Workshops that feed machines with heavy flat blanks and smooth-topped boxes now lift each one by hand hoist. They need an overhead gantry loading robot that picks work up from above, carries it across a bay and sets it down. Only the top face is free to grip; it is smooth and airtight, usually dry, sometimes oily. Pallets and machine tables enter from the long sides.

The robot stands indoors in dust and oil mist, on a concrete floor inside a fence with an interlocked gate. Its control cabinet stands apart. Supplies are 400 V three-phase at 16 A and air at 0.6 MPa. Sales are 20 a year.

The maker is a machine builder with sheet, plate, tube, welding, heat-treatment, turning, grinding, moulding and printing capacity. Its milling table takes 2,500 mm. Foundries, forges, extruders and motion-component dealers supply the rest.

| Need | Target or limit |
|---|---|
| Work | 100 kg |
| Speed, each direction | 700 mm/s |
| Travel along / across the bay | at least 4,000 / 1,000 mm |
| Height of the gripped face | 550 to 1,550 mm |
| Smallest top face | 750 × 150 mm |
| Work's centre of mass | up to 20 mm off the top's long centreline, 80 mm below the top |
| Grip (EN 13155) | twice the load in every move and stop; 5 minutes without air |
| Stop button and gate | EN 60204-1, category 1 |
| Repeatability | ±0.5 mm |
| Side openings | at least 4,000 wide, 1,700 mm high |
| Floor space | 3,600 × 6,500 mm |
| Height, in the highest pose | 4,800 mm |
| Total mass | 3,200 kg |
| Heaviest lift at installation | 600 kg |

The designer's answer:

X runs along the bay, Y across it and Z upward. Masses are estimates until the first robot is weighed.

**What the grip allows**

1. *Five vacuum cups in a row.* Each seals at 125 mm. At 75 kPa they hold 5 × 12,272 mm² × 0.075 N/mm² = 4,602 N. With oily work (friction 0.2), lifting and travelling at 1.2 m/s² together asks 100 × (9.81 + 1.2 + 1.2/0.2) = 1,701 N, a factor of 2.7. Three such cups give only 1.6. At 150 mm pitch the lips cover 735 × 135 mm, which fits the smallest top.

2. *One ramp for dry and oily work.* Loaded moves and stops keep to 1.2 m/s²; empty ones may use 1.5. With three cups, oily work would have to travel level at 0.5 m/s² and 450 mm/s, short of the 700 asked for.

3. *A 5 l vacuum tank inside the ram.* The cups' 0.5 l can pull it from 80 kPa to 80 × 5 / 5.5 = 73, so each lift waits until the ejector restores 75. With 0.1 l/min of leakage, the fall from 75 to 46 kPa takes 5.5 × 29 / (101 × 0.1) = 16 minutes. At 46 kPa the cups still hold twice the weight, even 20 mm off centre. A latching valve keeps the grip if the 24 V fails.

**A frame that leaves the sides open**

4. *Four columns, not six.* Middle columns would stiffen the runways but divide the side openings. Columns of 200 × 200 × 8 mm tube stand 2,700 by 5,200 mm apart. The runways are 300 × 200 × 8 mm. The worst moving load on one is 533 kg, or 5.2 kN. Simply supported, it sags 5,228 × 5,200³ / (48 × 210,000 × 9.5×10⁷) = 0.8 mm at mid-span. Walls of 12.5 mm on runways and columns would add about 550 kg and could break the mass limit.

5. *A closed bridge beam, 300 × 180 × 8 mm.* The ram hangs 285 mm ahead of its centre, so the beam is twisted. Taking the whole 433 kg at that lever gives 1,210 N m. This turns the middle by 0.00012 rad, or 0.23 mm at the lowest cup height. An IPE 300 beam has roughly 1/430 of the torsion constant.

6. *A one-piece ram, 180 × 180 × 6 mm and 2,290 mm long.* A telescopic ram would need less headroom but adds a stage of guides. With its hoses, the plain one reaches 4.33 m, which the hall allows.

**Moving 4.5 m without losing square**

7. *Rack and pinion on all axes.* A 40 mm ball screw, 4.5 m between fixed ends, whips at about 490 rpm; with a 40 mm lead, 700 mm/s needs 1,050. A module 2 helical pinion of 30 teeth moves 200 mm a turn. Through 10:1 gearing the motors run at 2,100 rpm.

| Axis | Inertia and weight | Drive, rated / peak |
|---|---|---|
| X, 2 kW | 781 kg empty × 1.5 = 1,172 N | 1,840 / 5,520 N |
| Y, 1 kW | 433 kg × 1.2 = 520 N | 950 / 2,850 N |
| Z, 3 kW | 240 kg × 11.01 = 2,642 N | 2,850 / 8,550 N |

Rail friction and rotor inertia come on top; the peak rating covers them.

8. *One X motor for both runways.* Driving one side alone would skew the bridge, and two servos would need electronic synchronising. A two-output bevel reducer turns two cardan shafts instead. If one shaft takes the whole peak, it sees 5,520 × 0.0318 = 176 N m, against its 200. Slots in the flange hubs bring the pinions into step.

9. *Pinion shafts in 42CrMo4.* Each pinion overhangs its outboard 6205 bearing by 106.5 mm, with 89.6 mm between bearings. With the peak shared equally, each pinion sees 2.96 kN across its shaft and 0.98 kN along it. The bearing then takes up to 6.6 kN against a static rating of about 7.8, and the 25 mm journal bends at about 215 MPa. One pinion taking the whole peak would overload the bearing, at 13.2 kN. The allowed ramps ask only about a fifth of that peak, so the X drive's torque has to be capped below 7.8 / 13.2 = 59% of it before release.

10. *Bought profile guides.* Size 30 rails carry X and Y; size 25 rails carry the ram. All lie against shoulders. Plates ground to the measured gap fit the ram's blocks to their cheeks without strain.

**Straight seats longer than the milling table**

11. *Mill what fits, bed what doesn't.* Bridge and ram seats are milled after welding and stress relief. The 5.6 m runways cannot be, so their pads are loose milled bars. Jack screws align them on the standing frame, then 4 mm of epoxy is poured beneath. Resin chocks likewise seat the bridge feet on their blocks.

**Stopping and holding**

12. *Software limit, switch, buffer.* Y has only 10 mm between stroke and buffer, so a slow-down switch acts 230 mm before each end. A full-speed stop takes 14 + 700²/2,400 = 218 mm, which ends 22 mm short of the buffer.

13. *A 16 N m brake on Z.* The loaded ram asks 240 × 9.81 × 0.0318 / 10 = 7.5 N m. A stronger brake would jerk harder on the grip. For service, a toothed lock engages the rack at any height.

14. *Cables in three drag chains.* X bends at 175 mm radius, Y and Z at 100. Dividers part power, signals and air. The head's lines run down inside the ram.

**Making twenty a year**

- Frame, bridge and ram: S235 tube, plate and bar, sawn or laser-cut, then mostly welded. Patterns or dies would serve too few pieces.
- Carriage plate, cheeks and deck: laser-cut and ground; mating dowel holes are reamed together.
- Sheet brackets, dogs and trays: laser-cut and bent.
- Pinion housings: milled aluminium, with both bearing seats bored in one pass.
- Shafts, hubs, spacers and suction pads: turned.
- Head plates: aluminium, to spare the ram's payload.
- Bought: guides, racks, pinions, reducers, servos, cardan shafts, chains, buffers, lubricators, bearings, switches, vacuum unit, tank and cups, with resin, cables, fittings and fasteners.

**Assembly and service**

1. Anchor the floor plates; level the columns on their studs.
2. Lift on the runways by their cross sleeves, bolt on the ties, level, and grout the column feet.
3. Align and bed the rail pads; fit rails, blocks and stops; set the racks from the rails, then add the X switches.
4. Lower the bridge onto its blocks, level it and cast the chocks.
5. Fit the X drive and set both meshes.
6. Fit the carriage with its Y drive and switches, then the ram and the Z drive.
7. Hang the head and the chains; lay cables and oil lines.
8. Test brake, stopping ramp and vacuum hold.

The Y drive slides 8 mm out of mesh and lifts off. Felt oiling pinions on X and Y come off without disturbing the drive mesh.

**Check against the brief**

The model that follows lacks the cap on X torque asked for above, and the gentler Z brake, softer buffers and fence asked for below. Cap, brake and buffers hold up its release; the fence holds up only the first run.

- Work, 100 kg: met by drives and grip.
- Speed: met with dry and oily work, 700 mm/s on each axis alone, or along the path when X and Y run together.
- Travel: met, 4,500 and 1,150 mm.
- Gripped height: met, 477 to 1,727 mm.
- Smallest top: met, 735 × 135 mm needed.
- Centre of mass: met in normal moves and controlled stops. Tilting about the pads' edges is resisted by (4,602 − 1,101) × 0.0475 = 166 N m; the brief's offsets ask 32. If weight and tilt grow together, the grip ends at 219 / (52 + 32) = 2.6 times the load. Three cups would end at 131 / 84 = 1.6.
- Grip factor: met in normal moves and controlled stops, 2.7 with centred oily work and 2.6 with work 20 mm off. Missed if a failed Z drive lets the brake set on the way down: centred work keeps about 2.5 dry and 2.1 oily, but work 20 mm off, pulling about 1,620 N, only 219 / 119 = 1.8, estimated and to be tested. A brake that sets more gently has to be worked out, at the cost of a longer drop. Missed too in a runaway into a buffer, as the last paragraph shows.
- Five minutes without air: met by calculation. Work leaking over 0.2 l/min is refused; at that rate the reserve lasts 7.9 minutes.
- Category 1 stop: designed in, 0.6 s under power before torque is removed; to be tested.
- Repeatability: to be tested.
- Side openings: met, 4,600 × 1,938 mm.
- Floor space: met, about 3,240 × 5,880 mm.
- Height: met, 4.33 m.
- Total mass: expected to be met, about 2.7 t; to be weighed.
- Heaviest lift: expected to be met, a runway at about 420 kg; to be weighed.
- Supplies: met on paper, 8 kVA or 11.5 A; air at 0.6 MPa.

Open weak spots: racks and pinions lie open, so the fence is essential. The guides have wipers but no bellows. How long guides and racks last in dust and oil mist isn't shown; it has to be worked out with their makers, and covers added if they need them. A runaway into a buffer can slide the work off. On Y, 36 mm of squeeze stops 700 mm/s at 6.8 m/s² at best, and oily work then keeps only 4,602 / 4,381 = 1.05 times its load. Buffers with a longer, softer stroke have to be designed. The fence must stand where thrown or sliding work cannot reach it, or be able to stop it; either has to be worked out from the drives' top speed. Work outside the stated centre of mass needs another head.

design.py (build123d, millimetres) builds the pieces and their assembly, and ends with product, the parts list, where each made piece names the folder of its shop programs. Part 1 of 5:

FILE: design.py
"""Overhead gantry loading robot: bridge (X, along y), carriage (Y, along x) and ram (Z), each on rack and pinion."""

import math
from contextlib import contextmanager
from typing import NamedTuple

from build123d import *


# ---------------------------------------------------------------- stock and standards
T2, T3, T5, T6, T8, T10, T13, T16, T19, T25 = 1.9, 3.04, 4.76, 6.35, 7.94, 9.53, 12.7, 15.88, 19.05, 25.4  # sheet and plate as sold
G15, G18, G25 = 15.5, 18.5, 25  # plate ground on both faces
PAD_T = 12  # how far the seats of rails and racks stand off their tubes
RAIL_DATUM, RACK_DATUM, RACK_SEAT = 4, 6, 18  # the shoulders that rails and racks are pushed against, and the width of a rack's seat
PITCH = {3: 0.5, 4: 0.7, 5: 0.8, 6: 1, 8: 1.25, 10: 1.5, 12: 1.75, 16: 2}  # ISO 261 coarse threads
CORE = {3: 2.5, 4: 3.3, 5: 4.2, 6: 5, 8: 6.8, 10: 8.5, 12: 10.2, 16: 14}  # tap drills
CLEAR = {3: 3.4, 4: 4.5, 5: 5.5, 6: 6.6, 8: 9, 10: 11, 12: 13.5, 16: 17.5}  # ISO 273 medium
COUNTERBORE = {8: (15, 9), 10: (18, 11)}  # DIN 974: across, deep
CAP_HEAD = {3: (5.5, 2.5), 4: (7, 3), 5: (8.5, 4), 6: (10, 5), 8: (13, 6), 10: (16, 8), 12: (18, 10), 16: (24, 14)}  # ISO 4762: across, key
BUTTON_HEAD = {4: (7.6, 2.2, 2.5), 5: (9.5, 2.75, 3), 6: (10.5, 3.3, 4)}  # ISO 7380: across, high, key
HEX_HEAD = {6: (10, 4), 16: (24, 10)}  # ISO 4017: across flats, high
LOCK_NUT = {6: (10, 5.2, 7), 8: (13, 6.8, 9.2), 10: (16, 8.4, 11.4)}  # ISO 7040: across flats, high without and with its insert
NUT = {6: (10, 5.2), 10: (16, 8.4), 12: (18, 10.8), 16: (24, 14.8)}  # ISO 4032: across flats, high
THIN_NUT = {12: (18, 6), 16: (24, 8), 20: (30, 10)}  # ISO 4035, fine pitch
GLAND_NUT = (25, 30, 4)  # EN 60423 M25 x 1.5: thread, across flats, high
WASHER = {6: (6.4, 12, 1.6), 10: (10.5, 20, 2), 12: (13, 24, 2.5), 16: (17, 30, 3)}  # ISO 7089
KEY = {25: (8, 7, 4), 32: (10, 8, 5)}  # DIN 6885 for these shafts: wide, high, depth in the shaft
KEY_L, HUB_KEYWAY = 36, 3.3
COPE = 10  # a rib's corner clears the weld under it
LEAD_IN = 0.5
EDGE_BREAK = 0.3  # on the cut edges of the large plates and the trays; it is milled, and not drawn
PRESS = 0.02  # a dowel's hole is reamed through both pieces once they are set and screwed tight, and stays so much under size in the piece that keeps it
FIT = 0.03  # comes off a shaft or spigot that slides into its bore


def grid(xs, ys):
    return [(x, y) for x in xs for y in ys]


def corners(a, b, x=0, y=0):
    return grid((x - a, x + a), (y - b, y + b))


def pair(a, x=0, y=0):
    return [(x - a, y), (x + a, y)]


def row(count, pitch):
    return [(k - (count - 1) / 2) * pitch for k in range(count)]


def bolt_circle(across):
    return corners(across / math.sqrt(8), across / math.sqrt(8))


def rail_holes(guide, length):
    return row(round(length / guide.pitch), guide.pitch)


def clip_at(x, y, side=90):
    """A P-clip on the line through x, y; its screw stands in the direction `side` from there."""
    return Pos(x, y) * Rot(0, 0, side - 90) * Pos(0, P_CLIP_DROP)


def clip_screws(clips):
    return [(clip.position.X, clip.position.Y) for clip in clips]


# ---------------------------------------------------------------- strokes, and where the axes stand
SPAN, BAY = 2700, 5200  # column centres across and along the runways
BRIDGE_Y, CARRIAGE_X, RAM_Z = -1920, -520, 1726  # beam centre, ram axis, lower end of the ram tube
X_RANGE, Y_RANGE, Z_RANGE = (-330, 4170), (-55, 1095), (-1020, 230)
SPEED, PAYLOAD = 700, 100  # mm/s, of the ram and along the level path of bridge and carriage together; kg
EMPTY_RAMP, LOADED_RAMP = 1500, 1200  # mm/s2; while the cups hold work, every move and every stop keeps to the second


# ---------------------------------------------------------------- bought guides, gearing and chains
class Guide(NamedTuple):
    rail_w: float
    rail_h: float
    pitch: float
    screw: int
    sink_d: float
    sink: float
    block_l: float
    block_w: float
    height: float
    flange: float
    block_screw: int
    holes: list


HG30 = Guide(28, 26, 80, 8, 14, 12, 97.4, 90, 42, 16, 10, corners(26, 36))  # ISO 12090 size 30, flanged block
HG25 = Guide(23, 22, 60, 6, 11, 9, 84, 70, 36, 14, 8, corners(22.5, 28.5))  # ISO 12090 size 25, flanged block
NIPPLE_L, NIPPLE_DROP = 12, 8  # a block's oil fitting: long, under its top
BLOCK_TOP = 0.72  # the part of a block's length that its mounting face takes

MODULE, TOOTH_PITCH, PRESSURE_ANGLE, BACKLASH = 2, 20 / 3, 20, 0.08  # 200 mm a turn of the pinion
HELIX = math.acos(math.pi * MODULE / TOOTH_PITCH)  # 19.53 degrees
FLANK = math.atan(math.tan(math.radians(PRESSURE_ANGLE)) / math.cos(HELIX))
RACK_W, RACK_PITCH_LINE, RACK_HOLE_Z, RACK_SINK_D, RACK_SINK = 24, 22, 8, 11, 7
RACK_SCREW_PITCH, RACK_DOWEL_END = 125, 31.7
SHORT_RUN, LONG_RUN = [500, 1000], [1000, 1000]  # the racks on one pad
X_RACKS, Y_RACKS, Z_RACKS = SHORT_RUN + 2 * LONG_RUN, LONG_RUN, SHORT_RUN
RACK_DOWELS, X_RACK_DOWELS = 2, 1  # to a rack; the shoulder lines an X rack up, and one dowel at its gauged joint bears its 2,760 N
PINION_TEETH, FELT_TEETH = 30, 18
PINION_R, FELT_R = (teeth * TOOTH_PITCH / math.tau for teeth in (PINION_TEETH, FELT_TEETH))
PINION_W, PINION_HUB_D, PINION_HUB_L, PINION_BORE, PINION_SEAT_L, PINION_WEB = 26, 50, 36, 32, 46, 6
PINION_NOSE = PINION_SEAT_L - PINION_HUB_L - PINION_W / 2  # the shaft's end, from the middle of the teeth
FELT_W, FELT_BORE, FELT_BODY_D, FELT_NIPPLE_AT, FELT_NIPPLE_R, FELT_NIPPLE_END = 24, 12, 18, 12, 19, 24

RATIO = 10
MOTOR_W, MOTOR_PILOT, MOTOR_FLANGE_T, MOTOR_SHAFT, MOTOR_SHAFT_L = 130, 110, 12, 22, 50  # 130 mm servo flange
MOTOR_SCREWS = bolt_circle(145)
X_MOTOR_L, Y_MOTOR_L, Z_MOTOR_L, BRAKE_L, ENCODER_L, ENCODER_D = 190, 150, 205, 45, 48, 90
X_TORQUE, Y_TORQUE, Z_TORQUE = 6.37, 3.18, 9.55  # N m at 3,000 rpm: 2, 1 and 3 kW
CONNECTOR = {"power": (23, 25), "encoder": (17, 20), "bus": (12, 16)}  # M23, M17 and M12 x 1, so that no plug fits another voltage; the shank in the panel
SOCKET_H, POWER_SOCKET_BACK, PLUG_RISE, PLUG_REACH = 15, 35, 20, 45
PANEL_SHANK_L, PANEL_SOCKET_H = 16, 55
REDUCER_W, REDUCER_L, REDUCER_PILOT, REDUCER_SHAFT_END, ADAPTOR_L = 115, 140, 110, 68, 45
REDUCER_SCREWS = bolt_circle(130)
CLAMP_SCREW = (6, 18.5, -20)  # where its head bears in the input hub, under the servo's flange
PINION_OUT = REDUCER_SHAFT_END - PINION_NOSE  # the middle of the teeth, from the reducer's flange
BEVEL_W, BEVEL_TOP, BEVEL_SHAFT_END, BEVEL_SCREWS = 130, 175, 125, corners(50, 50)


class Chain(NamedTuple):
    pitch: float
    high: float
    wide: float
    links: int  # between the two end links
    dividers: tuple


X_CHAIN = Chain(91, 64, 130, 33, (-8, 38.5))
Y_CHAIN = Chain(77, 54, 118, 13, (-32.5, 11))
Z_CHAIN = Y_CHAIN._replace(links=33)
CHAIN_SIDE, CHAIN_FLOOR, CHAIN_SCREWS = 9, 6, 30  # side band, floor of an end link, half the distance of its screws
X_CHAIN_R = 175

BUFFER_D, BUFFER_L, BUFFER_STUD = 40, 50, 30
STOP_L, STOP_W, STOP_H, STOP_T, STOP_R, STOP_BUFFER_Z = 70, 60, 72, 20, 8, 50
STOP_SCREWS = [(-48, -15), (-48, 15)]
SWITCH_L, SWITCH_W, SWITCH_H, SWITCH_SINK = 30, 18, 10, 4  # flat inductive switch, senses over its +x end
SWITCH_SCREWS = [(-8, -5), (-8, 5)]
BARREL_D, BARREL_L, BARREL_OUT = 12, 45, 10  # inductive switch M12 x 1, and how far it stands out under the deck
SENSE_GAP, LIMIT_BEYOND = 2.5, 5  # well within the switches' range; a Y or Z limit trips so far beyond the stroke, and stays on up to the buffer
BOX_L, BOX_W, BOX_H, BOX_SOCKET_H, M12_PLUG_L = 160, 50, 20, 8, 26  # I/O box on the field bus
BOX_PORTS = grid(row(4, 24), (-13, 13)) + [(56, 0), (-56, 0)]  # the last two are bus in and bus out
BOX_SCREWS = pair(72)
METER_PITCH, METER_W, METER_H, METER_TIP = 18, 18, 16, 23  # oil metering bar
LUBE_W, LUBE_D, LUBE_TANK_H, LUBE_LID_H, LUBE_H, LUBE_EAR_T = 200, 140, 145, 20, 270, 6
LUBE_SCREWS = pair(112, y=185)  # across, above the tank's bottom
LUBE_OUTLET, LUBE_GLAND, LUBE_FILLER = (118, -70, 155), (-116, -55, 215), (64, -100)
LUBE_MID, LUBE_TANK, LUBE_RIM, LUBE_RIM_T, LUBE_RIBS = -84, (160, 96), (190, 108), 4, (-56, -44, 44, 56)
LUBE_TANK_SCREWS, LUBE_REST, LUBE_REST_AT = corners(87, 46, y=LUBE_MID), (60, 44), (-45, 84)
TIMER, TIMER_X, TIMER_SEAM_Z, TIMER_GASKET_T, KEYPAD, KEYPAD_Z, KEYPAD_SINK = (126, 104), -34, 190, 7, (92, 44), 224, 4
LUBE_LIFT, LUBE_FOOT_L, LUBE_FOOT_W, LUBE_FOOT_SCREWS = 30, 45, 150, pair(50, y=-25)
CLIP_R, CLIP_W, CLIP_T, CLIP_SCREWS = 24, 18, 1.5, pair(36)
P_CLIP_W, P_CLIP_T, P_CLIP_DROP, P_CLIP_GAP = 10, 1, 12, 1.2  # a line lies so far beside the screw, and so far off the wall
CLIP_THREAD_L = 8
POWER, ENCODER, TRUNK, AIR, HOSE, EARTH, LEAD, OIL, BUNDLE = 12, 8, 10, 8, 6, 5, 4, 4, 9  # lines, across; the last is three leads together
OIL_OFF, BUNDLE_OFF = (d / 2 + P_CLIP_GAP for d in (OIL, BUNDLE))  # the middle of a clipped line, from its wall
EARTH_BAR, EARTH_BAR_SCREWS, EARTH_WAYS = (70, 12, 10), pair(28), row(3, 14)
BUSH_L, BUSH_WALL, BUSH_GRIP = 12, 2, 0.6  # a rubber bush is so much larger than its hole

# ---------------------------------------------------------------- columns
COLUMN_W, TUBE_WALL, TUBE_R, COLUMN_L = 200, 8, 16, 1820
FLOOR_PLATE, FLOOR_T, GROUT_HOLE = (510, 600), T19, 200
ANCHORS = grid((-225, 225), (-275, -140, 140, 275))
ANCHOR_H = 58
FOOT_W, FOOT_CORNER, FOOT_TOP, FOOT_VENT = 400, 15, 80, 80
STUDS = [p for p in grid((-160, 0, 160), (-160, 0, 160)) if any(p)]
STUD_L = 125
RIB_TOE, RIB_TOP, TALL_RIB_H, SHORT_RIB_H, TALL_RIB_AT, SHORT_RIB_AT = 90, 24, 285, 190, 72, 50
CAP = (400, 440)
CAP_BOLTS, SADDLE_JACKS = corners(165, 105), corners(165, 175)
CAP_Z = FOOT_TOP + COLUMN_L

# ---------------------------------------------------------------- runways: in their own frame +x is outward
RUNWAY_W, RUNWAY_H, RUNWAY_L = 200, 300, BAY + CAP[1]
RUNWAY_TUBE_L = RUNWAY_L - 2 * T19
RUNWAY_Z = CAP_Z + 2 * T19 + RUNWAY_H / 2
RUNWAY_TOP = RUNWAY_Z + RUNWAY_H / 2
SADDLE_RIB_TOE, OUTER_RIB_H, INNER_RIB_H = 100, 190, 100
SLEEVE_D, SLEEVE_WALL, RUNWAY_SLEEVES = 76, 4, (-700, 700)
X_RAIL_L, X_PAD_W = 2700, 50  # two rails butt on each runway; they run on under the blocks for a buffer's whole length
X_RAIL_SCREWS = rail_holes(HG30, 2 * X_RAIL_L)
X_RAIL_HOLES = [y - X_RAIL_L / 2 for y in X_RAIL_SCREWS if y > 0]  # in one rail, whose -x end is the joint
# No table takes a runway, so its pads are milled as loose bars, three to a run, and bedded on the standing frame. Jack screws and
# hold-down screws in slots set them, flush at their joints: the rails' to level and line within 0.02 a metre, the racks' to a gauge
# that rides on the rail, within 0.03 over the whole run. Resin is then poured under them, onto bare steel
BED_T, X_PAD_L = 4, 2 * X_RAIL_L // 3
X_SEAT_T, JACK_L = PAD_T - BED_T, PAD_T
RAIL_STATIONS, RAIL_JACKS, RAIL_HOLD_SINK_D, RAIL_HOLD_SINK = row(5, 400), [(0, -19.5), (0, 19.5)], 11.5, 4
RACK_HOLD_Y, RACK_JACKS = 11, [(0, -23), (15, 5)]  # the jacks from their hold-down screw
X_RAIL_Z = RUNWAY_TOP + PAD_T
X_RACK_BACK = RUNWAY_TOP - 64  # the teeth hang down
X_RACK_PAD_W = 40
X_RACK_X = RUNWAY_W / 2 + PAD_T + RACK_W / 2
STOP_PAD, X_STOP_FACE, X_STOP_AT = (160, 100), 2735, 48
TIE_W, TIE_WALL, TIE_R, TIE_L, TIE_VENTS, VENT_D = 100, 5, 8, 2876, (-1325, 1325), 6
TIE_PLATE, TIE_SCREWS, TIE_RIB = (200, 245), corners(60, 103), (80, 62)
X_TRAY_L, X_TRAY_W, X_TRAY_H, X_TRAY_ARMS, X_TRAYS = 2478, 146, 90, (-1140, 0, 1140), (-1460, 1020)
X_TRAY_SCREWS = grid(X_TRAY_ARMS, (-CHAIN_SCREWS, CHAIN_SCREWS))
X_TRAY_OUT, ARM_W, ARM_H, ARM_L = 203, 60, 100, 180  # the tray's middle from the runway's
X_SWITCH_PLATES, X_SWITCH_Z, X_SWITCH_PLATE = (-2250, 2250), 2183, (130, 56)  # a limit trips 12 beyond the stroke, and stays on up to the buffer
X_SWITCH_AT, X_SWITCH_UP, X_SWITCH_PLATE_SCREWS = 35, 8, pair(52, y=19)
ROOF_CLIPS, ROOF_CLIP_OUT = row(8, 580), 58  # the X switches' leads lie on the left runway, beside the rail
WALL_CLIPS, WALL_CLIP_Z, TIE_CLIPS = (2450, 2750), 2160, row(5, 600)  # the bus cable goes round the rear tie, on the outside
X_BOX_AT, CLIP_AT = (2060, 2040), (-2555, 2142)  # on the left runway's outer wall: y, z
PANEL_Z, PANEL_W, PANEL_H, PANEL_D, PANEL_SCREWS = 700, 190, 90, 115, pair(60, y=-60)  # on the rear right column
PANEL_SOCKETS = grid(row(4, 44), (38, 86))
STRAP_Z, STRAP_W, STRAP_H, STRAP_B, STRAP_SCREWS = 1250, 118, 36, 30, pair(80)
REGULATOR_Z, REGULATOR_SCREWS, REGULATOR_OUTLET = 620, pair(32), (0, 62, 32)
COLUMN_EARTH_AT = (-45, 900)  # on the same side

# ---------------------------------------------------------------- bridge: its frame lies in the middle of the beam
BEAM_D, BEAM_H, BEAM_R, BEAM_TUBE_L = 180, 300, 12, 2855
BEAM_END = BEAM_TUBE_L / 2 + T10
BRIDGE_FOOT, X_BLOCK_AT = (200, 760), 290
# No table takes both feet. The bridge is levelled by a jack screw on each block, and resin fills the gap that welding has left there
FOOT_WEB, FOOT_POCKET, FOOT_POCKET_R, FILLER_AT = 12, 110, 8, -20
BEAM_Z = X_RAIL_Z + HG30.height + BED_T + FOOT_WEB + BEAM_H / 2
BLOCK_STOP = HG30.block_w / 2 + 4  # a dowel of 8 beside each block of the leading rail locates it
GUSSET_L, GUSSET_H, GUSSET_HOLE_D, GUSSET_HOLE_AT, GUSSET_AT = 200, 190, 72, (60, 56), 80
X_METER_IN = 75  # from the rail, under each foot
BEAM_SLEEVES = (-490, 490)
END_WINDOW, COVER_HOLE, COVER_SCREWS = (110, 150), 50, corners(70, 130)
X_DOG_W, X_DOG_SCREWS_Z, X_DOG_STEP_Z, X_DOG_END_Z = 45, -100, -132, -272  # washers under it set its gap
X_DOG_SCREWS = pair(12)
Y_RAIL_L, Y_RAIL_AT, Y_PAD_EDGES = 2000, 120, (17, -21)  # the rails run on under the blocks for 36 of the buffers' 50
Y_RAIL_SCREWS = rail_holes(HG30, Y_RAIL_L)
Y_RAIL_Y = -BEAM_D / 2 - PAD_T
Y_RACK_BACK, Y_SHOULDER, Y_SEAT_H = -64, 12, 11  # the teeth point to the rear
Y_RACK_Z = BEAM_H / 2 + Y_SEAT_H + RACK_W / 2
Y_STOP_FACE, Y_STOP_AT, Y_STOP_PAD = 1030, 84, (76, 64)
Y_TRAY_L, Y_TRAY_W, Y_TRAY_H, Y_TRAY_LIP, Y_TRAY_AT = 1940, 136, 95, 16, (-65, 152)  # the Y drive lifts out past the lip
Y_TRAY_BARS, Y_ANCHOR_X, TRAY_BAR = (-940, -400, 200, 880), -400, (170, 40)
Y_TRAY_SCREWS = grid([x - Y_TRAY_AT[0] for x in Y_TRAY_BARS], (-CHAIN_SCREWS, CHAIN_SCREWS))
Y_DOG_Y, Y_DOG_L, Y_DOG_FOOT, Y_DOG_FLAG, Y_DOG_PLAY = 42, 120, 34, 25, 16  # slots set the trip points
Y_DOG_SCREWS = pair(35, y=21)
OIL_CLIPS, OIL_CLIP_Z = row(4, 620), 18  # on the rack's shoulder
CROSS_TUBE_Y = 84  # the oil tube from foot to foot, under the beam's rear edge
CROSS_TUBE_CLIPS = [clip_at(x, -CROSS_TUBE_Y) for x in OIL_CLIPS]
FACE_CLIP_AT, FACE_CLIP_SLOPE = (-1197, 70), 35  # on the beam's face, where the oil tube comes down: x, z
CHAIN_SHELF, CHAIN_SHELF_Z, CHAIN_SHELF_RIB, X_CHAIN_SCREW_Y = (195, 180), 108, (190, 85), -20
X_TRAY_Z = BEAM_Z + CHAIN_SHELF_Z - 2 * X_CHAIN_R - T3
BRIDGE_LUBE_AT, BRIDGE_BOX_AT, BEAM_CLIPS, BEAM_CLIP_Z = (1335, 60), (1240, 90), (400, 800), 80
BRIDGE_EARTH_AT = (1130, 65)  # on the beam's top

# X drive, behind the beam
DRIVE_SEAT_T, HANGER_SEAT_TOP, BRACKET_SEAT_TOP = 21, 75, 126  # hangers and bracket are milled to one plane on the welded bridge, up to so far above the shaft
X_SHAFT_Y = BEAM_D / 2 + DRIVE_SEAT_T + G25 + BEVEL_W / 2
X_SHAFT_Z = X_RACK_BACK - RACK_PITCH_LINE - PINION_R - BEAM_Z
HANGER_X, HANGER_W, HANGER_R, HANGER_DOWN, HANGER_TOP, HANGER_RIB, HANGER_RIB_AT = 1075, 150, 10, 112, 20, (160, 200), 68
HANGER_SCREWS, MESH_SLOT = grid((-42, 42), (-60, 50)), 6  # about the shaft; slots set the mesh
BRACKET_W, BRACKET_R, BRACKET_DOWN, BRACKET_RIB, BRACKET_RIB_AT = 220, 6, 140, (160, 325), 103
BRACKET_RIB_HOLE_D, BRACKET_RIB_HOLE_AT = 60, (70, 42)
BRACKET_PROP_SCREWS = pair(80, y=150)  # hold it on its prop while the seat is milled
BRACKET_SCREWS, BRACKET_DOWELS, BEVEL_PLATE = corners(56, 92), pair(82, y=-108), (200, 245)
HOUSING_L, HOUSING_FRONT, HOUSING_BACK, HOUSING_DOWN, HOUSING_UP = 110, G25 + BEVEL_W / 2, 72, 110, 70
BEARING_BORE, BEARING_D, BEARING_W, INNER_RING_D, OUTER_RING_BORE = 25, 52, 15, 33.6, 40.1  # 6205-2RS
COVER_D, COVER_T, COVER_SPIGOT, COVER_BORE, SPACER_BORE, SHOULDER_D = 80, 8, 3, 33, 46, 32
BEARING_COVER_SCREWS = bolt_circle(66)
COVER_GAP = 0.6  # the outboard cover seats on the housing; the inboard one stands off, so that its screws clamp the outer rings
SPACER_L, HUB_SPACER_L = HOUSING_L + COVER_GAP - 2 * (COVER_SPIGOT + BEARING_W), 12.4
HUB_L, HUB_D, HUB_RECESS_D, HUB_RECESS, HUB_SET_SCREW_Z, END_WASHER_T = 65, 48, 34, 18, 22, 4
CARDAN_FLANGE, CARDAN_PILOT, CARDAN_SPIGOT, CARDAN_FLANGE_T, HUB_FLANGE_T = 75, 42, 2, 6, 8  # DIN 75 flange
CARDAN_BOLT_CIRCLE, CARDAN_BOLT_ANGLES, CARDAN_TUBE_D, CARDAN_L = 62, range(30, 360, 60), 36, 800
CARDAN_BOLTS = [(CARDAN_BOLT_CIRCLE / 2 * math.cos(a), CARDAN_BOLT_CIRCLE / 2 * math.sin(a)) for a in map(math.radians, CARDAN_BOLT_ANGLES)]
PHASE_SLOT = 4  # the hubs' slots bring both pinions into step once the bridge is square: a whole tooth on each shaft
HUB_X = HANGER_X - HOUSING_L / 2 - COVER_GAP + COVER_SPIGOT - HUB_SPACER_L  # the outer hub's plain end
SHAFT_START = HUB_X - HUB_L + HUB_RECESS + 1
X_PINION_X = SPAN / 2 - X_RACK_X
COLLAR_D, FELT_BAR, FELT_BAR_SCREWS = 40, 25, pair(20)
LUG, LUG_GAP, DRAW_SCREW_BACK = (50, 38), 12, 25  # draws the housing up into mesh
LUG_SLOT_AT = (0, DRIVE_SEAT_T + DRAW_SCREW_BACK - T25)

# ---------------------------------------------------------------- carriage: the bridge's frame, moved to the ram
RAM_W, RAM_WALL, RAM_R, RAM_L, RAM_Y = 180, 6, 12, 2290, -285
PLATE_W, PLATE_H, PLATE_MID, PLATE_WINDOW, Y_BLOCK_AT = 790, 440, -10, (200, 300), 330
PLATE_BACK = Y_RAIL_Y - HG30.height
PLATE_FRONT, PLATE_TOP = PLATE_BACK - G25, PLATE_MID + PLATE_H / 2
Z_BLOCK_OUT, FITTING_PLATE, FITTING_T = RAM_W / 2 + PAD_T + HG25.height, (76, 76), 3
CHEEK_IN, CHEEK_D, CHEEK_WINDOW, CHEEK_WINDOW_AT, CHEEK_NOTCH = Z_BLOCK_OUT + FITTING_T, 236, (130, 170), 135, (30, 110)
CHEEK_X, Z_BLOCK_AT = CHEEK_IN + G25 / 2, 155
CHEEK_SCREWS, CHEEK_DOWELS = (-190, -80, 80, 190), (-135, 135)  # from the plate's middle
FRONT_Y, FRONT_TOP, FRONT_SCREWS_Z = PLATE_FRONT - CHEEK_D, 155, (-212, -40, 138)
DECK_BACK, DECK_EAR, DECK_EAR_FRONT = 40, 45, -50
DECK_SCREWS, DECK_DOWELS = (-360, -220, -75, 75, 220, 360), (-290, 290)
DECK_TOP, DECK_EDGE_Y = PLATE_TOP + G18, PLATE_FRONT + G25 / 2
Y_PINION = (260, Y_RACK_BACK + RACK_PITCH_LINE + PINION_R)
Y_FELT, Y_FELT_HOLE = (112, Y_RACK_BACK + RACK_PITCH_LINE + FELT_R), 54  # it lifts out through the deck
FELT_HOLDER, FELT_HOLDER_SCREWS = (28, 92), grid([0], (-37, 37))
OIL_HOLE, OIL_HOLE_D = (Y_FELT[0], PLATE_BACK + 10), 16
Y_PLATE, Y_PLATE_AHEAD, Y_PLATE_SCREWS, DECK_NOTCH = (196, 145), 13, grid((-80, 80), (-58, 30)), 124
# The slow-down switch meets a dog SLOW_ZONE before each end of the stroke; from there the controller holds the carriage under the loaded braking curve.
# If switch and encoder disagree, it is stopped on that ramp within 218 mm (20 ms of signal, 204 mm of braking), 22 short of the buffers.
SLOW_ZONE, SLOW_DOG_L, SLOW_DOG_FOOT_L, Y_SLOW_X, Y_LIMIT_XS, LIMIT_LIFT = 230, 290, 150, 50, (-25, 145), 8
Y_SWITCHES = grid((Y_LIMIT_XS[0], Y_SLOW_X, Y_LIMIT_XS[1]), [24])  # left limit, slow-down and reference, right limit
Y_SWITCH_LIFTS = (LIMIT_LIFT, 0, LIMIT_LIFT)  # the limits pass over the slow-down dogs, out of their range
Y_DOGS = [CARRIAGE_X + end + x + side * (LIMIT_BEYOND + Y_DOG_L / 2) for end, x, side in zip(Y_RANGE, Y_LIMIT_XS, (-1, 1))]
SLOW_DOGS = [CARRIAGE_X + end + Y_SLOW_X + side * (SLOW_DOG_L / 2 - SLOW_ZONE) for end, side in zip(Y_RANGE, (-1, 1))]
SLOW_DOG_H, SLOW_DOG_FOOT_X = PLATE_TOP - BARREL_OUT - SENSE_GAP - BEAM_H / 2, (SLOW_DOG_FOOT_L - SLOW_DOG_L) / 2
Z_SHOULDER = 8
Z_RACK_BACK = -RAM_W / 2 - Z_SHOULDER
Z_PINION = (Z_RACK_BACK - RACK_PITCH_LINE - PINION_R, 390)  # x, z
Z_FELT = (Z_RACK_BACK - RACK_PITCH_LINE - FELT_R, 318)
SEATED_T = 16  # what is left of the Z drive's upright where its seat is milled after welding
Z_RACK_Y = PLATE_FRONT + SEATED_T - PINION_OUT
Z_FOOT, Z_FOOT_SCREWS = (250, 180), grid((-105, 105), (60, 150))  # from the pinion and the deck's front edge
UPRIGHT_W, UPRIGHT_TOP, UPRIGHT_RIB, UPRIGHT_RIB_AT = 184, 550, (125, 230), 78
REDUCER_SEAT, REDUCER_SEAT_R = REDUCER_W + 3, 8
LOCK_Z, LOCK_L, LOCK_STEP, LOCK_FOOT_T, LOCK_PARKED, LOCK_TEETH_L = 487, 96, 24, 15, 6, 80  # service lock
LOCK_PLAY, LOCK_DRAW_AT, LOCK_THREAD_L = 7, 9, 18  # a draw screw moves the toothed block over a whole pitch, and then bears the ram
LOCK_BOTTOM, LOCK_LUG, LOCK_LUG_H = -28, (46, 62), 22
LOCK_H = PLATE_FRONT - Z_RACK_Y - RACK_W / 2
LOCK_X = Z_RACK_BACK - 2 * RACK_PITCH_LINE - 2 * MODULE - LOCK_PARKED  # the back of its toothed block
LOCK_SCREWS, LOCK_TEETH_SCREWS = [(-58, 0), (-22, 0)], (-12, 12)  # in line, so that the ram's weight bears across their slots
Z_CHAIN_X, Z_ANCHOR_Z, CHAIN_SPACER = -230, 165, (110, 50)
SHELF_X, SHELF_Y, SHELF_STEP_X, SHELF_SLOT = (-398, -200), (-350, -112), -286, (70, 36)
SHELF_SCREWS, SHELF_BOLT_AT, SHELF_BOLT_DROP = [(-375, -130), (-310, -130)], (-335, -335), 50
TOW_X, TOW_Y, TOW_W, TOW_H, TOW_FOOT, TOW_SHELF, TOW_RIB = -375, 14, 118, 134, 58, 197, (70, 90)  # takes the Y chain along
TOW_SCREWS, TOW_FOOT_RIB = pair(40, y=-36), (50, 80)
CARRIAGE_LUBE_AT, CARRIAGE_BOX_AT, DECK_EARTH_AT = (285, -115), (35, -85), (-322, -88)
Y_METER_AT, Z_METER_AT = (330, 0), (270, PLATE_MID)  # behind and before the plate

# The Y blocks' oil tubes lie in clips on the plate's back; the upper left one comes down outside the plate's edge.
VALVES, Y_OIL_OVER, Y_OIL_OUT = row(5, METER_PITCH), 190, -435
Y_OIL_CLIPS = [clip_at(x, level, side) for x in (-190, 190) for level, side in ((VALVES[2], -90), (VALVES[3], 90))] + [clip_at(-382, -Y_OIL_OVER)]
# The Z blocks and the Z felt pinion are fed through steel pipe, which is clipped to plate and cheeks, clear of the ram
Z_OIL_VALVES, Z_FELT_VALVE, Z_FELT_RISER = {-1: (0, 2), 1: (1, 3)}, 4, -60  # to the lower and upper block of each side
Z_OIL_CLIP_X, CHEEK_CLIP_AT = 112, 50
Z_OIL_CLIPS = [clip_at(x, PLATE_MID + VALVES[k]) for x in (-Z_OIL_CLIP_X, Z_OIL_CLIP_X) for k in Z_OIL_VALVES[-1]]
Z_OIL_CLIPS += [clip_at(Z_OIL_CLIP_X, PLATE_MID + VALVES[Z_FELT_VALVE]), clip_at(Z_FELT_RISER, 175, 0)]
CHEEK_OIL_CLIPS = {side: [clip_at(CHEEK_CLIP_AT, side * VALVES[k]) for k in valves] for side, valves in Z_OIL_VALVES.items()}
# The Z switches' leads are clipped to the front plate's back, leave by a notch in the right cheek, and go up its outside and over the deck
LEAD_LANE, LEAD_NOTCH, LEAD_LEVEL, LEAD_RISER, LEAD_DECK_Y, LEAD_DECK_END = -32, (14, 30), 105, 24, -108, 88
LEAD_OUT = CHEEK_IN + G25 + BUNDLE_OFF
FRONT_CLIPS = {"Tube clip": [clip_at(LEAD_LANE, -70, 180)], "Lead clip": [clip_at(LEAD_LANE, 90, 180)], "Bundle clip": [clip_at(x, -PLATE_MID) for x in (10, 115)]}
CHEEK_LEAD_CLIPS = [clip_at(CHEEK_D - BUNDLE_OFF, -55, 180), clip_at(180, -LEAD_LEVEL, -90), clip_at(66, -LEAD_LEVEL, -90), clip_at(LEAD_RISER, -175, 0)]
DECK_LEAD_CLIPS = [clip_at(LEAD_OUT, -140, 180), clip_at(135, LEAD_DECK_Y)]

# ---------------------------------------------------------------- ram and head: from the lower end of the tube
RAM_HOLE_D, RAM_HOLES = 90, [270 + 295 * k for k in range(7)]
Z_RAIL_L, Z_RAIL_MID, Z_PAD_W, Z_PAD_START = 1880, 1075, 40, 75
Z_RAIL_ENDS = (Z_RAIL_MID - Z_RAIL_L / 2, Z_RAIL_MID + Z_RAIL_L / 2)
Z_RAIL_HOLES = rail_holes(HG25, Z_RAIL_L)
Z_RAIL_SCREWS = [Z_RAIL_MID + z for z in Z_RAIL_HOLES]
Z_RACK_START = 784
TANK_D, TANK_L, TANK_R, TANK_WALL, TANK_Y = 120, 490, 25, 1.5, 16  # a vacuum tank of 5 l hangs in the ram's top
TANK_NECK, TANK_NECK_L, TANK_PORT_Z, TANK_COCK_L = 20, 20, 34, 40  # its drain cock lies behind the last hole but one
TANK_BAR, TANK_BAR_SCREWS, TANK_PLAY = (170, 60), pair(73), 6
Z_STOP, Z_STOP_Z, Z_STOP_SCREWS = (46, 86, 34), 110, pair(12)
BUFFER_ARM, BUFFER_ARM_Y, BUFFER_ARM_Z, BUFFER_ARM_RIB = (90, 56), -48, 2045, (40, 60)
REAR_ARM, REAR_ARM_Z, REAR_ARM_RIB_AT = (60, 90), 192, 38  # its buffer meets the carriage plate before the rack leaves the pinion
REAR_BUFFER_OUT = DECK_EDGE_Y - RAM_Y - RAM_W / 2
Z_DOG_L, Z_FLAG_L, Z_DOG_X, Z_DOGS, Z_DOG_SCREWS = 110, 40, (2, 52, 76), (290, 1880), pair(35, y=12)
Z_DOG_H = RAM_Y - RAM_W / 2 - FRONT_Y - SWITCH_H - SENSE_GAP
Z_FLAG_TOPS = [round(RAM_Z + z + Z_DOG_L / 2 - BEAM_Z) for z in Z_DOGS]
Z_UPPER_LIMIT, Z_LOWER_LIMIT = Z_FLAG_TOPS[0] + Z_RANGE[1] + LIMIT_BEYOND, Z_FLAG_TOPS[1] - Z_FLAG_L + Z_RANGE[0] - LIMIT_BEYOND
Z_SWITCHES = grid([5], (Z_LOWER_LIMIT, Z_UPPER_LIMIT, Z_UPPER_LIMIT - 50))  # the last is the reference
RAM_CAP_HOLE, RAM_CAP_HOLE_AT, Z_TOW_Z, Z_TOW, Z_TOW_LAP = 36, (-58, -58), 2164, (260, 70), 30
NECK_W, NECK_L = 110, 44
FLANGE = (184, 290)  # 6 narrower than the head, so that the vise takes it
FLANGE_SCREWS, FLANGE_DOWELS = grid((-75, 75), (-120, -40, 40, 120)), [(-40, 120), (40, -120)]
LEAD_HOLE, LEAD_HOLE_D = (0, -115), 25
END_PLATE_HOLE, TANK_HOSE_HOLE, TANK_STEM_L = 70, 20, 12  # the tank's hose comes down through the neck to the ejector
HEAD_W, UPPER_PLATE_L, LOWER_PLATE_L, POSTS = 190, 390, 650, corners(65, 172)
POST_D, POST_L, POST_TOP, POST_NECK, POST_THREAD = 14, 68, 30, 16, 14
PADS, PAD_D, PAD_H, PAD_STEM_D, PAD_STEM_L, PAD_THREAD_L = row(5, 150), 95, 21, 40, 33, 26
PAD_BORE, PAD_PORT_Z, PAD_HOLE_D = 6.5, 8, 16.5
CUP_D, CUP_BACK, CUP_STROKE, CUP_STUD_L, CUP_THREAD_L = 135, 3, 8, 12, 15  # a thin clear lip that seals at 125, and gives 8 to work that lies high or askew
EJECTOR, EJECTOR_SCREWS = (40, 110, 28), [(0, -25), (0, 25)]
VALVE, FILTER_D, EJECTOR_SIDE = (40, 22, 24), 26, {"Suction valve": -37, "Blow-off valve": -12, "Vacuum filter": 28}  # on its +x side
ELBOW_RISE, ELBOW_REACH = 12, 18
FLANGE_Z = -T13 - NECK_L - G15
LOWER_PLATE_Z = FLANGE_Z - T16 - POST_L - T16
PAD_FACE = -PAD_STEM_L - PAD_H
TOOL_Z = LOWER_PLATE_Z + PAD_FACE - CUP_BACK


# ---------------------------------------------------------------- lines: their lanes in the chains
X_LANES = {"X power": -45, "Y power": -31, "Z power": -17, "X encoder": -1, "Y encoder": 9, "Z encoder": 19, "trunk": 30, "air": 44.5, "earth": 52}
Y_LANES = {"Y power": 38, "Z power": 22, "Y encoder": 1, "Z encoder": -11, "trunk": -24, "air": -38.5, "earth": -46.5}
GRIP_LANES = {**{line: (lane, 10) for line, lane in X_LANES.items()}, "switches": (-45, 26)}  # across the column, and off its wall
LINE_D = {"power": POWER, "encoder": ENCODER, "trunk": TRUNK, "air": AIR, "earth": EARTH, "switches": ENCODER}
Z_LANES = {"air": -40, "head": -20}
CAP_LANES = {"air": (-7, 3), "head": (3, -8), "vacuum": (6, 6)}  # in the bush of the ram's cap
PANEL_LINES = {"X power": "power", "switches": "bus", "Y power": "power", "Z power": "power",
               "X encoder": "encoder", "Y encoder": "encoder", "Z encoder": "encoder", "trunk": "bus"}  # as PANEL_SOCKETS, each with its connector

WHITE, YELLOW, RED, BLACK = "#eeeae4 paint", "#f0b90c paint", "#d8281c paint", "#1c1c1e paint"

# ================================================================ features
UP = (Align.CENTER, Align.CENTER, Align.MIN)
DOWN = (Align.CENTER, Align.CENTER, Align.MAX)
X, Y, Z = Vector(1, 0, 0), Vector(0, 1, 0), Vector(0, 0, 1)


def on(origin, normal=Z, along=X):
    """A frame that looks along normal, with its own x along `along`."""
    return Plane(origin, along, normal).location


def top(z):
    return on((0, 0, z))


UNDER = on((0, 0, 0), -Z)


def under(points):
    """The same points, as seen from below."""
    return [(x, -y) for x, y in points]


def holes(points, d, depth=None, face=Location()):
    with Locations(*[face * Pos(*p) for p in points]):
        Hole(d / 2, depth)


def blind(points, d, depth, face):
    """Drilled holes that end in the drill's point."""
    holes(points, d, depth, face)
    with Locations(*[face * Pos(*p, -depth) * UNDER for p in points]):
        Cone(d / 2, 0, d / 2 / math.tan(math.radians(59)), align=UP, mode=Mode.SUBTRACT)


def tapped(points, d, depth, face):
    """Blind threads, drilled three pitches deeper."""
    blind(points, CORE[d], depth + 3 * PITCH[d], face)
    holes(points, d, depth, face)


def counterbored(points, screw, face):
    with Locations(*[face * Pos(*p) for p in points]):
        CounterBoreHole(CLEAR[screw] / 2, COUNTERBORE[screw][0] / 2, COUNTERBORE[screw][1])


def slots(points, screw, angle=0, play=MESH_SLOT):
    """In a sketch: slotted holes."""
    with Locations(*points):
        SlotOverall(CLEAR[screw] + play, CLEAR[screw], rotation=angle, mode=Mode.SUBTRACT)


def slab(size, t, radius=0, at=(0, 0)):
    """A rectangular plate on the XY plane."""
    with BuildSketch() as sketch, Locations(at):
        RectangleRounded(*size, radius) if radius else Rectangle(*size)
    extrude(sketch.sketch, t)


def box_tube(w, h, wall, radius, length, plane):
    """Hollow section, half to each side of the plane."""
    with BuildSketch(plane) as sketch:
        RectangleRounded(w, h, radius)
        RectangleRounded(w - 2 * wall, h - 2 * wall, radius - wall, mode=Mode.SUBTRACT)
    extrude(sketch.sketch, length / 2, both=True)


def turned(profile, mode=Mode.ADD):
    """A body of revolution about z, from (diameter, z) corners."""
    with BuildSketch(Plane.XZ) as sketch:
        Polygon(*[(d / 2, z) for d, z in profile], align=None)
    revolve(sketch.sketch, Axis.Z, mode=mode)


def rod(d, start, end, mode=Mode.ADD):
    """A cylinder from one point to another."""
    way = Vector(end) - Vector(start)
    with Locations(Plane(start, z_dir=way)):
        Cylinder(d / 2, way.length, align=UP, mode=mode)


def hexagon(flats, z, height, mode=Mode.ADD):
    with BuildSketch(Plane.XY.offset(z)) as sketch:
        RegularPolygon(flats / 2, 6, major_radius=False)
    extrude(sketch.sketch, height, mode=mode)


def folded(line, t, length):
    """Sheet bent at right angles with an inner radius of 1.3 t. line: (y, z) corners of the underside; the metal lies to its left."""
    line, radius = [Vector(*p) for p in line], round(1.3 * t, 1)
    ways = [(b - a).normalized() for a, b in zip(line, line[1:])]
    left = [Z.cross(way) * t for way in ways]
    other = [p + shift for p, shift in zip(line, [left[0], *(a + b for a, b in zip(left, left[1:])), left[-1]])]
    with BuildSketch(Plane.YZ) as sketch:
        Polygon(*line, *other[::-1], align=None)
        for a, b, near, far in zip(ways, ways[1:], line[1:], other[1:]):
            outside, inside = (near, far) if a.cross(b).Z > 0 else (far, near)
            fillet(sketch.vertices().sort_by_distance(inside)[0], radius)
            fillet(sketch.vertices().sort_by_distance(outside)[0], radius + t)
    extrude(sketch.sketch, length / 2, both=True)


def seat_bar(ends, edge, shoulder, back, datum, seat=PAD_T):
    """A bar along x. Its seat runs from y = edge to y = shoulder; from there to y = back it stands higher by `datum`."""
    with BuildSketch(Plane.YZ.offset(ends[0])) as sketch:
        section = [(edge, 0), (back, 0), (back, seat + datum), (shoulder, seat + datum), (shoulder, seat), (edge, seat)]
        Polygon(*(section if back > edge else section[::-1]), align=None)
    extrude(sketch.sketch, ends[1] - ends[0])


def rib(toe, height, t, flat=8, nose=8, cope=COPE, hole=None):
    """A stiffening rib: its toe along x, its back along y. hole: its diameter and its place."""
    with BuildPart() as part:
        with BuildSketch():
            Polygon((cope, 0), (toe, 0), (toe, nose), (flat, height), (0, height), (0, cope), align=None)
        extrude(amount=t)
        if hole:
            holes([hole[1]], hole[0])
    return part.part


def keyway(d, z):
    """A closed keyway on the +x side of a shaft along z."""
    wide, _, deep = KEY[d]
    with BuildSketch(Plane((d / 2 - deep, 0, z), Z, X)) as sketch:
        SlotOverall(KEY_L, wide)
    extrude(sketch.sketch, 2 * deep, mode=Mode.SUBTRACT)


def rack_holes(lengths, dowels_each=RACK_DOWELS):
    """Places of the screws and of the dowels along a run of racks, from its middle."""
    starts = [sum(lengths[:k]) - sum(lengths) / 2 for k in range(len(lengths))]
    dowels = [u for start, length in zip(starts, lengths) for u in (start + RACK_DOWEL_END, start + length - RACK_DOWEL_END)[:dowels_each]]
    return row(sum(lengths) // RACK_SCREW_PITCH, RACK_SCREW_PITCH), dowels


def rail_hold_downs(middle):
    """In the pad whose middle lies so far along the runway; they lie between the rail's screws."""
    return [(x + middle % HG30.pitch, 0) for x in RAIL_STATIONS]


def rack_hold_downs(lengths):
    """Along a run of racks, from its middle: one near each end of a rack, and a third in the middle of a long one."""
    middles = [sum(lengths[:k]) + (length - sum(lengths)) / 2 for k, length in enumerate(lengths)]
    ends = [length / 2 - RACK_SCREW_PITCH for length in lengths]
    return [(middle + x, RACK_HOLD_Y) for middle, end, length in zip(middles, ends, lengths) for x in ((-end, 0, end) if length == max(X_RACKS) else (-end, end))]


def jacks(hold_downs, pattern):
    return [p for at in hold_downs for p in moved(pattern, *at)]


def meter_screws(outlets):
    return pair(outlets * METER_PITCH / 2 + 7)


def moved(points, x, y, turn=0):
    """A hole pattern turned, then set down at x, y."""
    return [tuple((Pos(x, y) * Rot(0, 0, turn) * Pos(*p)).position)[:2] for p in points]


# ================================================================ columns
def make_floor_plate():
    with BuildPart() as part:
        slab(FLOOR_PLATE, FLOOR_T, 10)
        holes([(0, 0)], GROUT_HOLE)
        holes(ANCHORS, CLEAR[12])
        holes(STUDS, 16)
    return part.part


def make_column_foot():
    with BuildPart() as part:
        slab((FOOT_W, FOOT_W), T19)
        chamfer(part.edges().filter_by(Axis.Z), FOOT_CORNER)
        holes(STUDS, CLEAR[16])
        holes([(0, 0)], FOOT_VENT)
    return part.part


def make_column_tube():
    with BuildPart() as part:
        box_tube(COLUMN_W, COLUMN_W, TUBE_WALL, TUBE_R, COLUMN_L, Plane.XY.offset(COLUMN_L / 2))
    return part.part

def make_supply_column_tube():
    with BuildPart() as part:
        add(make_column_tube())
        front, side = on((0, -COLUMN_W / 2, -FOOT_TOP), -Y), on((COLUMN_W / 2, 0, -FOOT_TOP), X, Y)
        holes(moved(PANEL_SCREWS, 0, PANEL_Z) + moved(STRAP_SCREWS, 0, STRAP_Z), 6, 2 * TUBE_WALL, front)
        holes(moved(REGULATOR_SCREWS, 0, REGULATOR_Z), 6, 2 * TUBE_WALL, side)
        holes(moved(EARTH_BAR_SCREWS, *COLUMN_EARTH_AT), 5, 2 * TUBE_WALL, side)
    return part.part


def make_tall_column_rib():
    return rib(RIB_TOE, TALL_RIB_H, T13, flat=12)


def make_short_column_rib():
    return rib(RIB_TOE, SHORT_RIB_H, T13, flat=RIB_TOP)


def make_column_cap():
    with BuildPart() as part:
        slab(CAP, T19, 5)
        holes(CAP_BOLTS, CLEAR[16])
    return part.part


def make_socket_panel():
    """Lies on the column with its first leg; the cabinet's leads plug into the second from below."""
    with BuildPart() as part:
        folded([(-PANEL_H, 0), (0, 0), (0, PANEL_D)], T3, PANEL_W)
        holes(PANEL_SCREWS, CLEAR[6], 2 * T3)
        for at, kind in zip(PANEL_SOCKETS, PANEL_LINES.values()):
            holes([at], CONNECTOR[kind][1] + 0.5, 2 * T3, on((0, 0, 0), -Y))
    return part.part


def make_cable_strap():
    with BuildPart() as part:
        inner, end = STRAP_W / 2, STRAP_SCREWS[1][0] + 10
        folded([(-end, 0), (-inner, 0), (-inner, STRAP_H), (inner, STRAP_H), (inner, 0), (end, 0)], T2, STRAP_B)
        holes(moved(STRAP_SCREWS, 0, 0, 90), CLEAR[6])
    return part.part


# ================================================================ runways and ties
def make_saddle():
    with BuildPart() as part:
        slab(CAP, T19, 5)
        holes(CAP_BOLTS, CLEAR[16])
        holes(SADDLE_JACKS, 16)
    return part.part


def make_outer_saddle_rib():
    return rib(SADDLE_RIB_TOE - 5, OUTER_RIB_H, T13)


def make_inner_saddle_rib():
    return rib(SADDLE_RIB_TOE - 5, INNER_RIB_H, T13)


X_RAIL_PADS = dict(zip(row(3, X_PAD_L), ("X rail pad", "X rail middle pad", "X rail pad")))
X_RAIL_HOLD_DOWNS = [p for middle in X_RAIL_PADS for p in moved(rail_hold_downs(middle), middle, 0)]


def make_right_runway_tube():
    """Along y. The rail's screws are drilled and tapped into its wall through the bedded pads."""
    with BuildPart() as part:
        box_tube(RUNWAY_W, RUNWAY_H, TUBE_WALL, TUBE_R, RUNWAY_TUBE_L, Plane.XZ)
        inner_wall = on((-RUNWAY_W / 2, 0, 0), -X, -Y)
        holes(grid(RUNWAY_SLEEVES, [0]), SLEEVE_D, None, inner_wall)
        roof = on((0, 0, RUNWAY_H / 2), Z, Y)
        holes(grid(X_RAIL_SCREWS, [0]), 8, 2 * TUBE_WALL, roof)
        holes(X_RAIL_HOLD_DOWNS, 6, 2 * TUBE_WALL, roof)
        holes(moved(rack_hold_downs(X_RACKS), 0, X_RACK_BACK - RUNWAY_Z), 6, 2 * TUBE_WALL, inner_wall)
    return part.part


def make_left_runway_tube():
    """Carries the X switches on its outer wall, and the clips of their leads."""
    with BuildPart() as part:
        add(make_right_runway_tube())
        wall = on((RUNWAY_W / 2, 0, -RUNWAY_Z), X, Y)
        holes([p for y in X_SWITCH_PLATES for p in moved(X_SWITCH_PLATE_SCREWS, -y, X_SWITCH_Z)], 5, 2 * TUBE_WALL, wall)
        holes(moved(CLIP_SCREWS, -CLIP_AT[0], CLIP_AT[1], 90), 5, 2 * TUBE_WALL, wall)
        holes(moved(BOX_SCREWS, -X_BOX_AT[0], X_BOX_AT[1]), 4, 2 * TUBE_WALL, wall)
        holes([(-y, WALL_CLIP_Z) for y in WALL_CLIPS], 4, 2 * TUBE_WALL, wall)
        holes(grid([ROOF_CLIP_OUT], ROOF_CLIPS), 4, 2 * TUBE_WALL, top(RUNWAY_H / 2))
    return part.part


def make_runway_end_cap():
    with BuildPart() as part:
        slab((RUNWAY_W, RUNWAY_H), T19)
        chamfer(part.edges().filter_by(Axis.Z).group_by(Axis.Y)[-1], 10)
        holes(TIE_SCREWS, 12)
    return part.part


def sleeve(length):
    """Takes a lifting bar."""
    with BuildPart() as part:
        Cylinder(SLEEVE_D / 2, length)
        Hole(SLEEVE_D / 2 - SLEEVE_WALL)
    return part.part


def make_runway_sleeve():
    return sleeve(RUNWAY_W)


def x_rail_pad(middle):
    """The length of pad whose middle lies so far along the runway."""
    with BuildPart() as part:
        seat_bar((-X_PAD_L / 2, X_PAD_L / 2), -X_PAD_W / 2, HG30.rail_w / 2, X_PAD_W / 2, RAIL_DATUM, X_SEAT_T)
        holes([(y - middle, 0) for y in X_RAIL_SCREWS if abs(y - middle) < X_PAD_L / 2], CLEAR[8])
        holes(jacks(rail_hold_downs(middle), RAIL_JACKS), 5)
        for width, depth in ((CLEAR[6], X_SEAT_T), (RAIL_HOLD_SINK_D, RAIL_HOLD_SINK)):
            with BuildSketch(Plane.XY.offset(X_SEAT_T)), Locations(*rail_hold_downs(middle)):
                SlotOverall(width + MESH_SLOT, width, rotation=90)
            extrude(amount=-depth, mode=Mode.SUBTRACT)
    return part.part


def make_x_rail_pad():
    return x_rail_pad(X_PAD_L)


def make_x_rail_middle_pad():
    """Its shoulder lines up the two rails where they butt."""
    return x_rail_pad(0)


def rack_seat_holes(lengths, y, dowels_each=RACK_DOWELS):
    """Tapped holes and dowel holes under a run of racks."""
    for places, d in zip(rack_holes(lengths, dowels_each), (6, 6 - PRESS)):
        holes(grid(places, [y]), d)


def rack_pad(lengths, width, seat=PAD_T, dowels_each=RACK_DOWELS):
    """The backs of these racks lie against the shoulder at y = 0, which sets their pitch line."""
    with BuildPart() as part:
        seat_bar((-sum(lengths) / 2, sum(lengths) / 2), -RACK_SEAT, 0, width - RACK_SEAT, RACK_DATUM, seat)
        rack_seat_holes(lengths, -RACK_HOLE_Z, dowels_each)
    return part.part


def x_rack_pad(lengths):
    with BuildPart() as part:
        add(rack_pad(lengths, X_RACK_PAD_W, X_SEAT_T, X_RACK_DOWELS))
        holes(jacks(rack_hold_downs(lengths), RACK_JACKS), 5)
        with BuildSketch(), Locations(*rack_hold_downs(lengths)):
            SlotOverall(CLEAR[6] + MESH_SLOT, CLEAR[6], rotation=90)
        extrude(amount=X_SEAT_T + RACK_DATUM, mode=Mode.SUBTRACT)
    return part.part


def make_x_rack_pad():
    return x_rack_pad(LONG_RUN)


def make_x_rack_end_pad():
    return x_rack_pad(SHORT_RUN)


def make_x_rail_bed():
    """The resin under a run of pads, poured between foam strips; waxed screws and plugs keep its holes free."""
    with BuildPart() as part:
        slab((2 * X_RAIL_L, X_PAD_W), BED_T)
        holes(grid(X_RAIL_SCREWS, [0]), CLEAR[8])
        holes(X_RAIL_HOLD_DOWNS, CLEAR[6])
        holes(jacks(X_RAIL_HOLD_DOWNS, RAIL_JACKS), CLEAR[5])
    return part.part


def make_x_rack_bed():
    with BuildPart() as part:
        slab((sum(X_RACKS), X_RACK_PAD_W), BED_T, at=(0, X_RACK_PAD_W / 2 - RACK_SEAT))
        holes(grid(sum(rack_holes(X_RACKS, X_RACK_DOWELS), []), [-RACK_HOLE_Z]) + rack_hold_downs(X_RACKS), CLEAR[6])
        holes(jacks(rack_hold_downs(X_RACKS), RACK_JACKS), CLEAR[5])
    return part.part


def make_x_stop_pad():
    """Its origin lies under the faces of the stops; x points to the bridge."""
    with BuildPart() as part:
        slab(STOP_PAD[::-1], T13, at=(STOP_PAD[1] / 2 - (RUNWAY_L / 2 - X_STOP_FACE), 0))
        holes(moved(STOP_SCREWS, 0, -X_STOP_AT) + moved(STOP_SCREWS, 0, X_STOP_AT), 10)
    return part.part


def make_stop_block():
    with BuildPart() as part:
        with BuildSketch(Plane.XZ):
            Polygon((-STOP_L, 0), (0, 0), (0, STOP_H), (-STOP_T, STOP_H), (-STOP_T, STOP_T), (-STOP_L, STOP_T), align=None)
        extrude(amount=STOP_W / 2, both=True)
        fillet(part.edges().filter_by(Axis.X).group_by(Axis.Z)[-1], STOP_R)
        holes(STOP_SCREWS, CLEAR[10])
        holes([(0, STOP_BUFFER_Z)], CLEAR[8], 2 * STOP_T, on((0, 0, 0), X, Y))
    return part.part


def make_tie_tube():
    """Both ties are tapped for the bus cable's clips, so that either goes at the rear."""
    with BuildPart() as part:
        box_tube(TIE_W, TIE_W, TIE_WALL, TIE_R, TIE_L, Plane.YZ)
        holes(grid(TIE_VENTS, [0]), VENT_D, 2 * TIE_WALL, top(-TIE_W / 2))
        holes(grid(TIE_CLIPS, [0]), 4, 2 * TIE_WALL, on((0, TIE_W / 2, 0), Y))
    return part.part


def make_tie_cap():
    with BuildPart() as part:
        slab((TIE_W, TIE_W), T5, TIE_R)
    return part.part


def make_tie_plate():
    with BuildPart() as part:
        with BuildSketch():
            RectangleRounded(*TIE_PLATE, 12)
            slots(TIE_SCREWS, 12, play=14)
        extrude(amount=T13)
    return part.part


def make_tie_rib():
    return rib(*TIE_RIB, T10, flat=6, nose=6, cope=8)


def make_tray_arm():
    """Lies on the runway's wall with its first leg; the tray lies on y = 0."""
    with BuildPart() as part:
        folded([(-ARM_H, 0), (0, 0), (0, ARM_L)], T6, ARM_W)
        holes(moved(pair(CHAIN_SCREWS), 0, X_TRAY_OUT - RUNWAY_W / 2, 90), 6, 2 * T6, on((0, 0, 0), -Y))
    return part.part


def make_x_chain_tray():
    with BuildPart() as part:
        half = X_TRAY_W / 2
        folded([(-half, X_TRAY_H), (-half, 0), (half, 0), (half, X_TRAY_H)], T3, X_TRAY_L)
        holes(X_TRAY_SCREWS, CLEAR[6])
    return part.part


def make_x_switch_plate():
    with BuildPart() as part:
        slab(X_SWITCH_PLATE, T6, 4)
        holes(X_SWITCH_PLATE_SCREWS, CLEAR[5])
        holes([p for x in (-X_SWITCH_AT, X_SWITCH_AT) for p in moved(SWITCH_SCREWS, x, X_SWITCH_UP, 90)], 3)
    return part.part


# ================================================================ bridge
def make_bridge_tube():
    with BuildPart() as part:
        box_tube(BEAM_D, BEAM_H, TUBE_WALL, BEAM_R, BEAM_TUBE_L, Plane.YZ)
        front, roof, back, wall = on((0, -BEAM_D / 2, 0), -Y), top(BEAM_H / 2), on((0, BEAM_D / 2, 0), -Y), 2 * TUBE_WALL
        holes(grid(BEAM_SLEEVES, [0]), SLEEVE_D, None, front)
        holes(grid(Y_RAIL_SCREWS, (-Y_RAIL_AT, Y_RAIL_AT)), CORE[8], wall, front)
        holes([FACE_CLIP_AT], 4, wall, front)
        holes(grid(rack_holes(Y_RACKS)[0], [Y_RACK_BACK + RACK_HOLE_Z]), CORE[6], wall, roof)
        holes(moved(LUBE_FOOT_SCREWS, *BRIDGE_LUBE_AT), 6, wall, roof)
        holes(moved(EARTH_BAR_SCREWS, *BRIDGE_EARTH_AT), 5, wall, roof)
        holes([p for x in Y_DOGS + [x + SLOW_DOG_FOOT_X for x in SLOW_DOGS] for p in moved(Y_DOG_SCREWS, x, Y_DOG_Y)], 5, wall, roof)
        holes(clip_screws(CROSS_TUBE_CLIPS), 4, TUBE_WALL + 1, on((0, 0, -BEAM_H / 2), -Z))
        holes([p for x in BEAM_CLIPS for p in moved(CLIP_SCREWS, x, BEAM_CLIP_Z, 90)], 5, wall, back)
        holes(moved(BOX_SCREWS, *BRIDGE_BOX_AT), 4, wall, back)
    return part.part


def make_bridge_sleeve():
    return sleeve(BEAM_D)


def make_open_end_plate():
    with BuildPart() as part:
        with BuildSketch():
            RectangleRounded(BEAM_D, BEAM_H, BEAM_R)
            RectangleRounded(*END_WINDOW, 20, mode=Mode.SUBTRACT)
        extrude(amount=T10)
        holes(COVER_SCREWS + moved(X_DOG_SCREWS, 0, X_DOG_SCREWS_Z), 5)
    return part.part


def make_blind_end_plate():
    with BuildPart() as part:
        slab((BEAM_D, BEAM_H), T10, BEAM_R)
    return part.part


def make_end_cover():
    with BuildPart() as part:
        slab((BEAM_D, BEAM_H), T3, BEAM_R)
        holes([(0, 0)], COVER_HOLE)
        holes(COVER_SCREWS + moved(X_DOG_SCREWS, 0, X_DOG_SCREWS_Z), CLEAR[5])
    return part.part


def make_x_dog():
    """Hangs from the end cover past the X switches; its origin lies between its screws."""
    with BuildPart() as part:
        out = SPAN / 2 + RUNWAY_W / 2 + T6 + SWITCH_H + SENSE_GAP - BEAM_END - T3
        step, end = X_DOG_STEP_Z - X_DOG_SCREWS_Z, X_DOG_END_Z - X_DOG_SCREWS_Z
        folded([(end, out), (step, out), (step, 0), (10, 0)], T3, X_DOG_W)
        holes(X_DOG_SCREWS, CLEAR[5])
    return part.part
